Subject: Open carrier for 150 mm wafers

We need an open cassette that holds 25 silicon wafers apart, for our wet benches, storage and robot tools. The wafers are 150 mm across and 0.675 mm thick, with one 57.5 mm flat. They may be touched only at the rim. We would buy 50,000 a year at about €9 each, tooling spread over three years.

It stands on its feet with the wafers upright, or on one end on an elevator with the wafers lying flat. On the elevator, the first slot's middle is 14.53 ± 0.15 mm above the platform and the pitch is 4.76 ± 0.05 mm. Slot bottoms are 151 to 153.5 mm apart at the wafer's widest and 1.5 to 1.9 mm wide. The platform locates a cross bar between two guides, 5 mm apart, 3 mm high and 100 mm long, centred 81.5 mm from the foot face. With flats toward the feet, wafers must lie level within 0.2 mm. The robot needs an opening through the platform end, 80 mm wide and 60 mm deep from the mouth.

Our flat aligner has cross bars 8 mm wide and 2.5 mm high, 25 and 71.5 mm from the platform end. Its 25 mm roller rises on the centre line to 25 mm above the bench and runs out past both ends. Wafers must otherwise stay 4 mm off the bench.

Operators lift the cassette in gloves, find slots by eye, and tip a full batch into an empty cassette of the same kind. It must fit a box 200 mm wide, 160 mm long and 185 mm high inside, and weigh under 400 g empty. It meets deionised water, detergent and isopropanol, is washed at 50 °C, and must drain on its feet. No metal, please.

The maker is a clean-room plastics moulder. Their toolroom can't release polished grooves with less than 0.5° of draft, and they trim only with a drill in a hand jig.

## Design

The loads are small. A wafer weighs π/4 × 15² × 0.0675 cm³ × 2.33 g/cm³ = 28 g, so 25 weigh 0.70 kg, or 7 N. The hard part is position: 25 slots, each facing its partner, at known heights above one end, in a piece that is washed hot for years.

**One piece or several**

I could mould two slotted walls and join them with end plates. Each wall would be easy to tool, but every joint would add its own error between facing slots, and a crevice that holds rinse water. Joining also takes labour that a €9 price doesn't leave room for. I choose one moulding, with no inserts or screws.

Polypropylene stands the water, detergent and alcohol, and it is cheap. The piece comes to 365 g. The same shape in polycarbonate would be 365 × 1.20/0.905 = 484 g, and in PFA about 865 g, both over the 400 g limit. Polycarbonate could have thinner walls, but it costs more and detergents can crack it under stress. The price of polypropylene is low stiffness, and plain resin is an insulator, so it will hold static charge. Isopropanol gives off enough vapour to burn from about 12 °C, and a spark from the cassette could light it. The need to meet isopropanol is therefore missed: the model is still in plain resin, and no cassette moulded in that may go near the alcohol. What has to be found before release is a static-dissipative polypropylene without metal, used on earthed benches and platforms. It must be light enough for the 400 g limit, with its shrinkage known before the tool is cut and its resistance measured after hot washing, before any cassette meets isopropanol.

**Where the wafer sits**

A closed trough would carry the rim, but it would block the roller and hold water. Instead each side wall turns inward at 45° below a knee 50.5 mm up, and ends in a foot rail. The two slopes are the seats. They touch the rim 106 mm apart and put the wafer's middle 81.1 mm above the soles, so its lower edge is 6.1 mm off the bench. The contacts are 90° apart on the rim and the flat covers only 45°, so a flat can never lie on both seats. If it lies on one, the wafer shifts 0.8 mm until the side wall stops it, and 5.2 mm remains.

The rails are 4 mm thick and about 94 mm apart inside, which leaves the roller free. Two notches in each rail, 9 mm wide at the sole and 3 mm high, take the aligner's bars.

Between slots run ribs about 10 mm deep, with 3° flanks so that only the rim touches. Their tips are 65.3 mm from the centre line beside the wafer's middle. A flat facing the wall is 69.3 mm out, so the ribs still hold it.

**Level shelves from a core that needs draft**

The grooves must be formed by a core drawn through the open top, and each flank needs 0.5° of draft. If the core is drawn straight up, every shelf slopes 0.5° when the cassette lies on its end: 150 × tan 0.5° = 1.3 mm across a wafer, against 0.2 mm allowed.

So I tilt the piece in the tool by 0.5°. The flank that carries the wafer comes out parallel to the platform, and the opposite flank opens by 1°. The ribs therefore thin upward: beside the wafer's middle they are 3.0 mm at the root and 2.0 mm at the tip, and at the mouth the tip is about 0.7 mm. The slot bottom would grow to about 3 mm at the mouth, so above the vents a bevel at the rib's root brings it back to between 1.6 and 1.87 mm.

**The two ends**

A full plate at the platform end would block the robot. I make that end an H: two legs and a web from 69.5 to 94 mm up. The cut-out above the web is still 98 mm wide at 60 mm below the mouth. A raised bar across the web, 4.5 mm wide at its base, goes between the platform's guides with 0.6 to 0.8 mm of play.

If the bar also took the weight, the cassette would rock on it. Four pads, 8 × 14 mm, on the corner posts carry the load instead, with centres 143 mm apart across and 103 mm apart in height. The bar's crest stays 0.7 mm behind them.

The other end is a panel that ties the walls together. Its lower edge would be 18.5 mm up and would foul the roller, so an arch lifts it to 33.5 mm in the middle.

Solid corner posts would be about 12 mm thick beside walls of 4 mm, and would sink and warp just where the datum pads are. I core them out as channels open to the side, with flanges about 3.5 mm thick.

**Hands, marks and the second cassette**

Roof-shaped flanges along the top stand about 7.6 mm out from the walls for gloved fingers. Full, the cassette weighs 10.3 N. Half of that on an 80 mm hand gives 6 × 5.2 × 7.6/(80 × 4.2²) = 0.17 MPa, or about 0.2 MPa at the shallow slot marks. The marks are a dot at every second slot and a tick at slots 10 and 20.

For tipping a batch across, free edges would let slots slip past each other. Two pins on the right flange, 3 mm in diameter and 4 mm high, enter 3.7 mm holes in the left flange of an inverted cassette, platform end to platform end. The 0.7 mm of play takes the scatter of two mouldings. If the walls are straight, the largest sideways step between facing slot bottoms is then 0.35 mm, less than the 0.4 mm lead-in at their top edge. Raised lands, 0.2 mm high, are the stops.

**The tool**

At 50,000 a year, even a 90 s cycle needs only 1,250 press hours, so one cavity is enough. The polished core forms slots, flange tops, pins and holes. Two side slides form the outer walls, the post channels and the vents; two end slides form the end faces and the bar. The fixed half forms the soles and notches.

Two vents behind each slot drain and dry it. They are 3.3 mm wide at the outer face, within the 4.76 mm pitch, so a strut remains between neighbours. The side walls stay under 4.5 mm and are thickest under the seats.

There is a gate under each post at the platform end. These posts stop 1 mm above the floor, so a gate mark can't make the cassette rock, and a drill in a jig reaches it straight on. The rails also carry small pips inside, and the flange edges have small nicks.

Nothing is bought in or assembled. The order is: mould, draw the slides, open and eject, cut the two gates, rest for 48 hours, gauge, try on a second cassette, wash and bag.

**Check against the brief**

- Wafers and slots: met for count, 25 places, and for spacing, with slot bottoms 151.7 mm apart at the wafer's widest. Their width is 1.5 to 1.87 mm, which is on the lower limit where the lower vents begin, so it is to be tested.
- First slot and pitch: nominal 14.53 and 4.76 mm; to be tested. A change of 0.1% in shrinkage moves slot 25 by 0.13 mm, so this is the tightest point of the tool.
- Level within 0.2 mm: to be tested, because warp adds to the 2 × 0.84 × tan 3° = 0.09 mm that a wafer pushed to one side leans. A wafer whose flat faces a side wall can lean up to 0.4 mm, so flats must be aligned first.
- Guides, aligner bars, roller and robot opening: met. The bar has at least 0.6 mm of play, the notches are still 8.6 mm wide at the top of the 8 mm bars, the arch is 33.5 mm up over a 25 mm roller, and the robot has 98 mm where it needs 80.
- Off the bench by 4 mm: met, 5.2 mm at worst.
- Box: met, 176 × 143 × 167.2 mm over the pins, in 200 × 160 × 185 mm.
- Mass: open. It is 365 g in plain resin, but the piece fills 403 cm³, so the dissipative grade stays under 400 g only below 400/403 = 0.99 g/cm³; its density is to be checked before it is chosen.
- Lifting, slot marks and rim-only contact: met. The flanges see 0.2 MPa and polypropylene yields at about 30 MPa; a wafer's play lets it turn less than 2° between flanks of 3°.
- Batch transfer: to be tested on moulded pairs.
- Isopropanol: missed. Plain resin holds charge and a spark could light the vapour; this waits for a proven dissipative grade.
- Washing at 50 °C, water, detergent and drainage: to be tested. I estimate under 0.2 mm of seat bending from the full load; creep when warm needs a long trial.
- No metal: met.
- Price: not costed. One piece, one cavity and two gate cuts serve it; the dissipative grade works against it. Before release the moulder has to quote the piece in that grade, and the tool spread over 150,000 pieces.

design.py (build123d, millimetres) builds the pieces and their assembly, and ends with product, the parts list, where each made piece names the folder of its shop programs. Its other words: order: each copy with the way it comes from, and how far; carries: the load of its use; yearly: how many are made in a year; spec: the ratings, loads, sizes and flows of such a product.

FILE: design.py
"""Open 25-slot cassette for 150 mm wafers: one polypropylene moulding, on its feet, H-bar end toward +y."""
from math import radians, sqrt, tan

from build123d import *


LENGTH, WIDTH, HEIGHT = 143, 176, 163
END, EDGE = LENGTH / 2, WIDTH / 2
WALL, BLEND, COVE_R = 3.5, 0.8, 1
CORE_TILT = 0.5  # the core draws this far off upright, away from the H end, so that level shelves have their draft
DRAFT, SLIDE_DRAFT = tan(radians(CORE_TILT)), tan(radians(1))

# Wafer slots: SEMI E1 for 150 mm wafers, counted from the H-bar end
WAFER, SLOTS, PITCH, FIRST_SLOT, SLOT_W = 150, 25, 4.76, 14.53, 1.8
SLOT_Y = [END - FIRST_SLOT - n * PITCH for n in range(SLOTS)]
SLOT_X, MOUTH_X = 75.5, 76.75  # slot bottom at the knee and at the top
KNEE_Z, SEAT_X = 50.5, 49.5  # from the knee the seat runs inward at 45 degrees and ends in a step
SEAT_Z = KNEE_Z - SLOT_X + SEAT_X
WAFER_Z = KNEE_Z - SLOT_X + WAFER / sqrt(2)  # middle of a seated wafer; its lower edge stays 3 above the rail notches
TIP_X, RIB_X = 65.2, 65  # inner faces of the posts; rib tips, which reach past a wafer's flat all the way out
FLARE, RIB_BLEND, RIB_ROOT = tan(radians(3)), 0.25, 0.6
RIB_END_X, RIB_END_R = 50.5, 0.6
BEVEL, BEVEL_W = tan(radians(60)), (1.6, 1.87)  # above the vents a bevel at the rib's root holds the slot bottom to these widths
LEAD_IN = 0.4  # chamfer on the top edge of the slot bottom
VENT_ROWS, VENT_W = [(37, 73), (90, 120.5)], 3.3

# Foot rails
RAIL_X, RAIL, FOOT_R, KNEE_R = 47, 4, 2, 4
RAIL_Z, SLOPE_Z = 19, 19.7  # where the rail's inner and outer faces turn outward
NOTCH_Y, NOTCH_W, NOTCH_H, NOTCH_ANGLE = (0, 46.5), 9, 3, 85
PARTING_Z = 8  # the rail's inner face is drafted both ways from here
PIPS, PIP_PITCH, PIP_D, PIP_H = 5, 28, 3, 0.4

# Corner posts
POST_Z, POST_FOOT_X, POST_TOP_X, WEB_X = 147, 76.2, 78.7, 69
SIDE_X, SIDE_Y, NECK_Y = 79.5, 61.5, 65.5  # outer face and ends of the side walls, ends of the necks
GRIP_X, GRIP_Z, GRIP_H, GRIP_R, GRIP_DEPTH = 70.5, 79, 118, 5, 0.2
PAD, PAD_X, PAD_W, PADS = 0.4, 71.5, 8, [(36, 14), (139, 14)]  # datum pads: middle and height
LIFT, LIFT_X = 1, 63.5  # the H posts end above the floor, so the gate marks under them touch nothing

# End walls
END_WALL, SHOULDER_Z = 4, 146
PANEL_Y = -68.2  # at the floor: the panel leans with the core
PANEL_LOW, PANEL_TOP, PANEL_TOP_X, PANEL_R = 18.5, 140, 60, 3
ARCH_R, ARCH_Z = 35.5, 33.5
H_Y, H_TOP, H_TOP_X, H_TOP_R = 67.3, 94, 45.5, 8
H_LOW, H_LOW_R = 69.5, 6
BAR_Z, BAR_W, BAR_H, BAR_ANGLE = 81.5, 4.5, 3.5, 87  # H-bar: it goes between a platform's guides and leaves the weight to the pads

# Top flanges
CROWN_X, CROWN_W = 78.5, 2
LIP_IN, LIP_OUT = (157.5, 160.5), (159.2, 161.2)  # underside and top at the inner and at the outer edge
LIP_Z = 160  # a level that runs inside the whole flange
CLIP_X, CLIP_Y = 85, 62.5
LAND, LAND_W, LAND_L = 0.2, 4.5, 6
PIN_Y, PIN_D, PIN_H, PIN_R = 67, 3, 4, 1.3  # they enter the holes of an inverted twin
HOLE_D = 3.7  # widened to take the scatter of two mouldings
MARK_OUT, MARK_D, TICK, MARK_DEPTH = 2, 1.2, 4.5, 0.3
NICK_Y, NICK_D = (-51, 26), 1.8


def lean(x, z, draft=DRAFT):
    """The point at height z of an upright face that passes the knee at x and leans outward."""
    return x + (z - KNEE_Z) * draft, z


def rail_face(z):
    """The point at height z of the rail's inner face."""
    return RAIL_X + (abs(z - PARTING_Z) + PARTING_Z - RAIL_Z) * DRAFT, z


def inside(top):
    """The inner outline from the floor up: rail, slope, post."""
    meets_slope = (RAIL_Z + lean(TIP_X, 0)[0] - RAIL_X) / (1 - DRAFT)
    return [rail_face(0), rail_face(PARTING_Z), rail_face(RAIL_Z), lean(TIP_X, meets_slope), lean(TIP_X, top)]


def outside(x, top, draft=0):
    """The outer outline from the top down: upright at x, slope, rail."""
    rail = RAIL_X + RAIL
    return [lean(x, top, draft), (x, SLOPE_Z + x - rail), (rail, SLOPE_Z), (rail, 0)]


def strip(x, low, high, low_draft=SLIDE_DRAFT, high_draft=SLIDE_DRAFT):
    """A strip that reaches from low to high at x and narrows outward, for the side slide."""
    return [(at, low + (at - x) * low_draft) for at in (0, EDGE)] + [(at, high - (at - x) * high_draft) for at in (EDGE, 0)]


def mirrored(half):
    return half + [(-x, z) for x, z in reversed(half)]


def prism(front, plan):
    """The solid that has one outline from the front and another from above."""
    with BuildPart(mode=Mode.PRIVATE) as solid:
        with BuildSketch(Plane.XZ):
            Polygon(*front, align=None)
        extrude(amount=LENGTH, both=True)
        with BuildSketch():
            Polygon(*plan, align=None)
        extrude(amount=2 * HEIGHT, both=True, mode=Mode.INTERSECT)
    return solid.part


def slot_bottom(z):
    """The point at height z of the seat or of the slot's upright bottom."""
    return lean(SLOT_X, z, 1 if z < KNEE_Z else (MOUTH_X - SLOT_X) / (HEIGHT - KNEE_Z))


def flanks(x, z):
    """How far a slot's shelf (toward the H end) and its ceiling lie from its middle; they are SLOT_W apart at a seated wafer's widest."""
    if z == SEAT_Z:  # the seat's lower end, from which the flanks run straight to the knee
        return (SLOT_W / 2 + (SEAT_X - x) * FLARE,) * 2
    shelf = SLOT_W / 2 + (WAFER / 2 - x) * FLARE  # parallel to the datum pads from seat to mouth, so a wafer lies level
    return shelf, shelf + 2 * (z - WAFER_Z) * DRAFT  # the ribs thin upward so that the core draws


SLOT_PATH = [slot_bottom(z) for z in (SEAT_Z, KNEE_Z, HEIGHT)]
ALONG_CORE = Pos(0, 0, WAFER_Z) * Rot(CORE_TILT, 0, 0) * Pos(0, 0, -WAFER_Z)
ROOF = [lean(TIP_X, LIP_IN[1]), (CROWN_X, HEIGHT), (CROWN_X + CROWN_W / 2, HEIGHT), (EDGE, LIP_OUT[1])]
UNDER_ROOF = Plane((CROWN_X, 0, HEIGHT), z_dir=(HEIGHT - LIP_IN[1], 0, ROOF[0][0] - CROWN_X))
SOFFIT = [(EDGE, LIP_OUT[0]), lean(TIP_X, LIP_IN[0])]


def side_frame():
    """The right side wall with its rail, two posts and top flange, before the slots."""
    back, post_edge = END - PAD, [(POST_TOP_X, POST_Z), (POST_FOOT_X, 0)]
    with BuildPart(mode=Mode.PRIVATE) as side:
        # Posts: a web and a pick-up flange at each end
        add(prism(inside(POST_Z) + outside(WEB_X, POST_Z), strip(0, -END, 0, 0, 0)))
        add(prism(inside(POST_Z) + post_edge, strip(POST_TOP_X, -END, WALL - END, low_draft=0)))
        upright = [lean(TIP_X, 0), lean(TIP_X, POST_Z)]
        add(prism(upright + [(WEB_X, POST_Z), (WEB_X, 0)], strip(0, H_Y - END_WALL, back, 0, 0)))
        add(prism(upright + post_edge, strip(POST_TOP_X, back - WALL, back, high_draft=0)))
        split(bisect_by=Plane((TIP_X, 0, POST_Z), z_dir=(SLIDE_DRAFT, 0, 1)), keep=Keep.BOTTOM)
        # Foot of the H, necks, side wall and top flange
        add(prism(inside(KNEE_Z) + [(WEB_X, KNEE_Z), (WEB_X, 0)], strip(WEB_X, H_Y - END_WALL, H_Y, high_draft=0)))
        add(prism(inside(LIP_Z) + outside(WEB_X, LIP_Z), strip(WEB_X, -NECK_Y, NECK_Y)))
        add(prism(inside(LIP_Z) + outside(SIDE_X, LIP_Z, DRAFT), strip(SIDE_X, -SIDE_Y, SIDE_Y)))
        add(prism(ROOF + SOFFIT, [(0, -back), (CLIP_X, -back), (EDGE, -CLIP_Y), (EDGE, CLIP_Y), (CLIP_X, back), (0, back)]))
        fillet(side.edges().filter_by(Axis.Y).group_by(Axis.Z)[0].sort_by(Axis.X)[0], FOOT_R)
        fillet(side.edges().sort_by_distance((SIDE_X, 0, KNEE_Z))[0], KNEE_R)
        fillet(side.edges().sort_by_distance((RAIL_X, 0, PARTING_Z))[1:], BLEND)
    return side.part


def wall_section(face, low=0, high=POST_Z):
    """The (y, z) section of an end wall, drafted inside for the core; the plain end leans with the core."""
    inward, leaning = (-1, 0) if face > 0 else (1, DRAFT)
    outer = [(face - z * leaning, z) for z in (low, high)]
    return [outer[0], *[(y + inward * (END_WALL - z * DRAFT), z) for y, z in outer], outer[1]]


def end_wall(outline, face):
    with BuildPart(mode=Mode.PRIVATE) as wall:
        with BuildSketch(Plane.YZ):
            Polygon(*wall_section(face), align=None)
        extrude(amount=EDGE, both=True)
        extrude(Plane.XZ * outline, amount=END, both=True, mode=Mode.INTERSECT)
        inner, outer = wall.faces().sort_by(SortBy.AREA)[-2:].sort_by_distance((0, 0, 0))
        rim = outer.edges() + inner.edges().filter_by_position(Axis.Z, BAR_Z, POST_Z)
        fillet(rim, BLEND)
    return wall.part


SHOULDER = [(WEB_X - BLEND, SHOULDER_Z), lean(TIP_X + BLEND / 4, SHOULDER_Z)]


def plain_end():
    """The sunk panel, with a lowered top edge and an arch that clears an aligner's roller."""
    with BuildSketch(mode=Mode.PRIVATE) as outline:
        Polygon(*mirrored([rail_face(PANEL_LOW), (RAIL_X + BLEND, PARTING_Z), (RAIL_X + RAIL - BLEND, PARTING_Z), (RAIL_X + RAIL - BLEND, RAIL_Z),
                           (WEB_X - BLEND, RAIL_Z + WEB_X - RAIL_X - RAIL), *SHOULDER, (PANEL_TOP_X, PANEL_TOP)]), align=None)
        fillet(outline.vertices().sort_by_distance((0, RAIL_Z, 0))[:2], PANEL_R)
        with Locations((0, ARCH_Z - ARCH_R)):
            Circle(ARCH_R, mode=Mode.SUBTRACT)
    return end_wall(outline.sketch, PANEL_Y)


def h_end():
    """The web of the H, cut out above for a robot's blade."""
    with BuildSketch(mode=Mode.PRIVATE) as outline:
        Polygon(*mirrored([rail_face(H_LOW), rail_face(PARTING_Z), (WEB_X - BLEND, PARTING_Z), *SHOULDER, (H_TOP_X, H_TOP)]), align=None)
        for z, radius in ((H_LOW, H_LOW_R), (H_TOP, H_TOP_R)):
            fillet(outline.vertices().sort_by_distance((0, z, 0))[:2], radius)
    return end_wall(outline.sketch, H_Y)


def coves():
    """The four blends that run up between the right posts and the faces of the end walls."""
    slope = RAIL_Z + TIP_X - RAIL_X - 1.5 * COVE_R
    with BuildPart(mode=Mode.PRIVATE) as blends:
        for face, inner, way, low in ((PANEL_Y, 0, -1, slope), (PANEL_Y, 1, 1, slope), (H_Y, 1, -1, slope), (H_Y, 0, 1, LIFT)):
            section = wall_section(face, low, PANEL_TOP)
            foot, head = (Vector(lean(TIP_X, z)[0], y, z) for y, z in (section[inner], section[3 - inner]))
            with BuildSketch(Plane(foot)):
                Rectangle(2 * COVE_R, 2 * COVE_R)
                with Locations((-COVE_R, way * COVE_R)):
                    Circle(COVE_R, mode=Mode.SUBTRACT)
            extrude(amount=(head - foot).length, dir=(head - foot).normalized())
    return blends.part


def root_bevel():
    """The wedge between a slot's bottom and its ceiling, from the upper vent to the mouth."""
    corners = []
    for z, width in zip((VENT_ROWS[1][1] - BLEND, HEIGHT), BEVEL_W):
        x = slot_bottom(z)[0]
        toe = flanks(x, z)[0] - width
        corners += [(x + RIB_ROOT, toe + RIB_ROOT * BEVEL, z), (x + RIB_ROOT, toe - BLEND * BEVEL, z), (x - BLEND, toe - BLEND * BEVEL, z)]
    return ConvexPolyhedron(corners, mode=Mode.PRIVATE).split(UNDER_ROOF)


def rib():
    """The divider on the H side of a slot at y = 0: it runs up the seat and the wall, and tapers to a round tip."""
    with BuildPart(mode=Mode.PRIVATE) as divider:
        for (x, z), tip in zip(SLOT_PATH, (SEAT_X - SLOT_X + RIB_X, RIB_X, lean(RIB_X, HEIGHT)[0])):
            root, nose = x + RIB_ROOT, tip + (PITCH - sum(flanks(tip, z))) / 2
            with BuildSketch(Plane.XY.offset(z)):
                with BuildLine():
                    sides = Polyline(*[(at, flanks(at, z)[0]) for at in (nose, root)], *[(at, PITCH - flanks(at, z)[1]) for at in (root, nose)])
                    TangentArc(sides @ 1, sides @ 0, tangent=sides % 1)
                make_face()
        loft(ruled=True)
        split(bisect_by=Plane((RIB_END_X, 0, SEAT_Z), z_dir=(1, 0, -SLIDE_DRAFT)))
        fillet(divider.faces().sort_by(Axis.X)[0].edges().sort_by(Axis.Z)[1:], RIB_END_R)
        split(bisect_by=UNDER_ROOF)
        fillet(divider.faces().sort_by(Axis.Z)[-1].edges().sort_by(Axis.X)[:-1], RIB_BLEND)
    return divider.part


def vent_outline():
    """The two rows from the front: they are open as far in as the wafer's way, and follow its rim round the knee."""
    with BuildSketch(Plane.XZ, mode=Mode.PRIVATE) as rows:
        for low, high in VENT_ROWS:
            Polygon(*strip(SIDE_X, low, high, -SLIDE_DRAFT, -SLIDE_DRAFT), align=None)
        with Locations((0, WAFER_Z + HEIGHT / 2)):
            SlotCenterToCenter(HEIGHT, 2 * SLOT_X, rotation=90, mode=Mode.SUBTRACT)
    return rows.sketch


def vents():
    """The two openings behind one slot; they widen outward."""
    with BuildPart(mode=Mode.PRIVATE) as openings:
        with BuildSketch(ALONG_CORE):
            Polygon(*strip(SIDE_X, -VENT_W / 2, VENT_W / 2, -SLIDE_DRAFT, -SLIDE_DRAFT), align=None)
        extrude(amount=HEIGHT)
        extrude(vent_outline(), amount=PITCH, both=True, mode=Mode.INTERSECT)
    return openings.part


def side_wall():
    """The right side with its small features."""
    bevel = root_bevel()
    eave = Vector(EDGE - ROOF[2][0], 0, LIP_OUT[1] - HEIGHT).normalized()
    outer_slope = Plane((ROOF[2][0], 0, HEIGHT), x_dir=eave, z_dir=eave.cross(Vector(0, 1, 0)))
    with BuildPart(mode=Mode.PRIVATE) as side:
        add([side_frame(), coves()])
        # Lifted foot of the H post
        add(prism([(RAIL_X + 2 * RAIL, 0), (EDGE, 0), (EDGE, LIFT), (LIFT_X, LIFT)], strip(0, 0, END, 0, 0)), mode=Mode.SUBTRACT)
        # Locating notches and pips on the rail
        with BuildSketch(Plane.YZ):
            with Locations([(y, NOTCH_H / 2) for y in NOTCH_Y]):
                Trapezoid(NOTCH_W, NOTCH_H, NOTCH_ANGLE)
        extrude(amount=EDGE, mode=Mode.SUBTRACT)
        with Locations(Plane.YZ.offset(rail_face(PARTING_Z)[0])), Locations((0, PARTING_Z)), GridLocations(PIP_PITCH, 0, PIPS, 1):
            Cone(PIP_D / 4, PIP_D / 2, 2 * PIP_H)
        # Gripper relief on the plain end, datum pads on the H end
        with BuildSketch(Plane.XZ.offset(END)):
            with Locations((GRIP_X, GRIP_Z)):
                RectangleRounded(EDGE - GRIP_X, GRIP_H, GRIP_R, align=(Align.MIN, Align.CENTER))
        extrude(amount=-GRIP_DEPTH, mode=Mode.SUBTRACT)
        for z, height in PADS:
            with Locations((PAD_X, END - PAD / 2, z)):
                Box(PAD_W, PAD, height)
        # Raised lands at the flange's ends, on which an inverted twin sits
        land = [(WEB_X, LIP_Z), (CROWN_X - LAND_W / 2, HEIGHT + LAND), (CROWN_X + LAND_W / 2, HEIGHT + LAND), (CLIP_X, LIP_OUT[1] + LAND)]
        add([prism(land, strip(0, y - LAND_L / 2, y + LAND_L / 2, 0, 0)) for y in (-PIN_Y, PIN_Y)])
        with BuildSketch(outer_slope):
            with Locations([(MARK_OUT, y) for y in SLOT_Y[1::2]]):
                Circle(MARK_D / 2)
            with Locations([(MARK_OUT + MARK_D, y) for y in SLOT_Y[9::10]]):
                SlotOverall(TICK, MARK_D)
        extrude(amount=-MARK_DEPTH, mode=Mode.SUBTRACT)
        # Raised seat, and one pocket for all the slots that ends inside the first and the last rib
        seat = [slot_bottom(SEAT_Z), slot_bottom(SEAT_Z + WEB_X - BLEND - SEAT_X)]
        add(prism(seat + [(x - BLEND, z - RAIL - BLEND) for x, z in reversed(seat)], strip(0, -NECK_Y, NECK_Y, 0, 0)))
        pocket = SLOT_PATH[:2] + [slot_bottom(HEIGHT - 3 * LEAD_IN), (MOUTH_X + LEAD_IN, HEIGHT), (SEAT_X, HEIGHT)]
        reach = ALONG_CORE * prism(mirrored([(EDGE, 0), (EDGE, 2 * HEIGHT)]), strip(0, SLOT_Y[-1] - PITCH / 2, SLOT_Y[0] + PITCH / 2, 0, 0))
        add(prism(pocket, strip(0, -END, END)) & reach, mode=Mode.SUBTRACT)
        with Locations([(0, y) for y in SLOT_Y]):
            add(bevel)
    return side.part


def make_cassette():
    dividers, openings = ([right, mirror(right, Plane.YZ)] for right in (rib(), vents()))
    with BuildPart() as cassette:
        add(side_wall())
        mirror(about=Plane.YZ)
        # Ends and H-bar
        add([plain_end(), h_end()])
        with BuildSketch(Plane((0, H_Y, BAR_Z), x_dir=(0, 0, -1), z_dir=(1, 0, 0))) as bar:
            Trapezoid(BAR_W, BAR_H, BAR_ANGLE, align=(Align.CENTER, Align.MIN))
            fillet(bar.vertices().group_by(Axis.Y)[-1], BLEND)
        extrude(amount=WEB_X - BLEND, both=True)
        # Transfer pins on the right, holes on the left, nicks in both edges
        with Locations([(CROWN_X, y, HEIGHT + LAND + PIN_H / 2) for y in (-PIN_Y, PIN_Y)]):
            Cone(PIN_D / 2, PIN_D / 2 - PIN_H * SLIDE_DRAFT, PIN_H)
        fillet(cassette.edges().group_by(Axis.Z)[-1], PIN_R)
        with BuildSketch(Plane.XY.offset(HEIGHT + LAND)):
            with Locations([(-CROWN_X, y) for y in (-PIN_Y, PIN_Y)]):
                Circle(HOLE_D / 2)
        extrude(amount=HEIGHT - LIP_IN[0], dir=(0, 0, -1), taper=2 * CORE_TILT, mode=Mode.SUBTRACT)
        with Locations([(side * EDGE, side * y, LIP_Z) for side in (-1, 1) for y in NICK_Y]):
            Hole(NICK_D / 2, WALL)
        # A rib on either side of every slot and the vents behind it, on both walls
        with Locations([(0, y) for y in SLOT_Y + [SLOT_Y[-1] - PITCH]]):
            add(dividers)
        with Locations([(0, y) for y in SLOT_Y]):
            add(openings, mode=Mode.SUBTRACT)
    return cassette.part


if __name__ == "__main__":
    assembly = Compound(children=[
        Location((0, 0, 0)) * make_cassette(),  # Cassette-1
    ])

product = {
    "name": "150 mm wafer cassette, 25 slots",
    "yearly": 50000,
    "pieces": {"Cassette": {"folder": "cassette", "material": "PP", "finish": "#0f9be0 plastic"}},
    "order": [{"put": ["Cassette-1"]}],
    "carries": [{"on": ["Cassette-1"], "newtons": 7}],  # 25 silicon wafers
    "spec": {"mates": [["Cassette-1", f"wafer slots {WAFER}"]], "wafer": WAFER, "size": [WIDTH, LENGTH, HEIGHT + LAND + PIN_H],
             "wetted": ["Cassette-1"], "meets": ["deionised water", "isopropanol"], "range_c": [15, 55], "grams": 360},
}
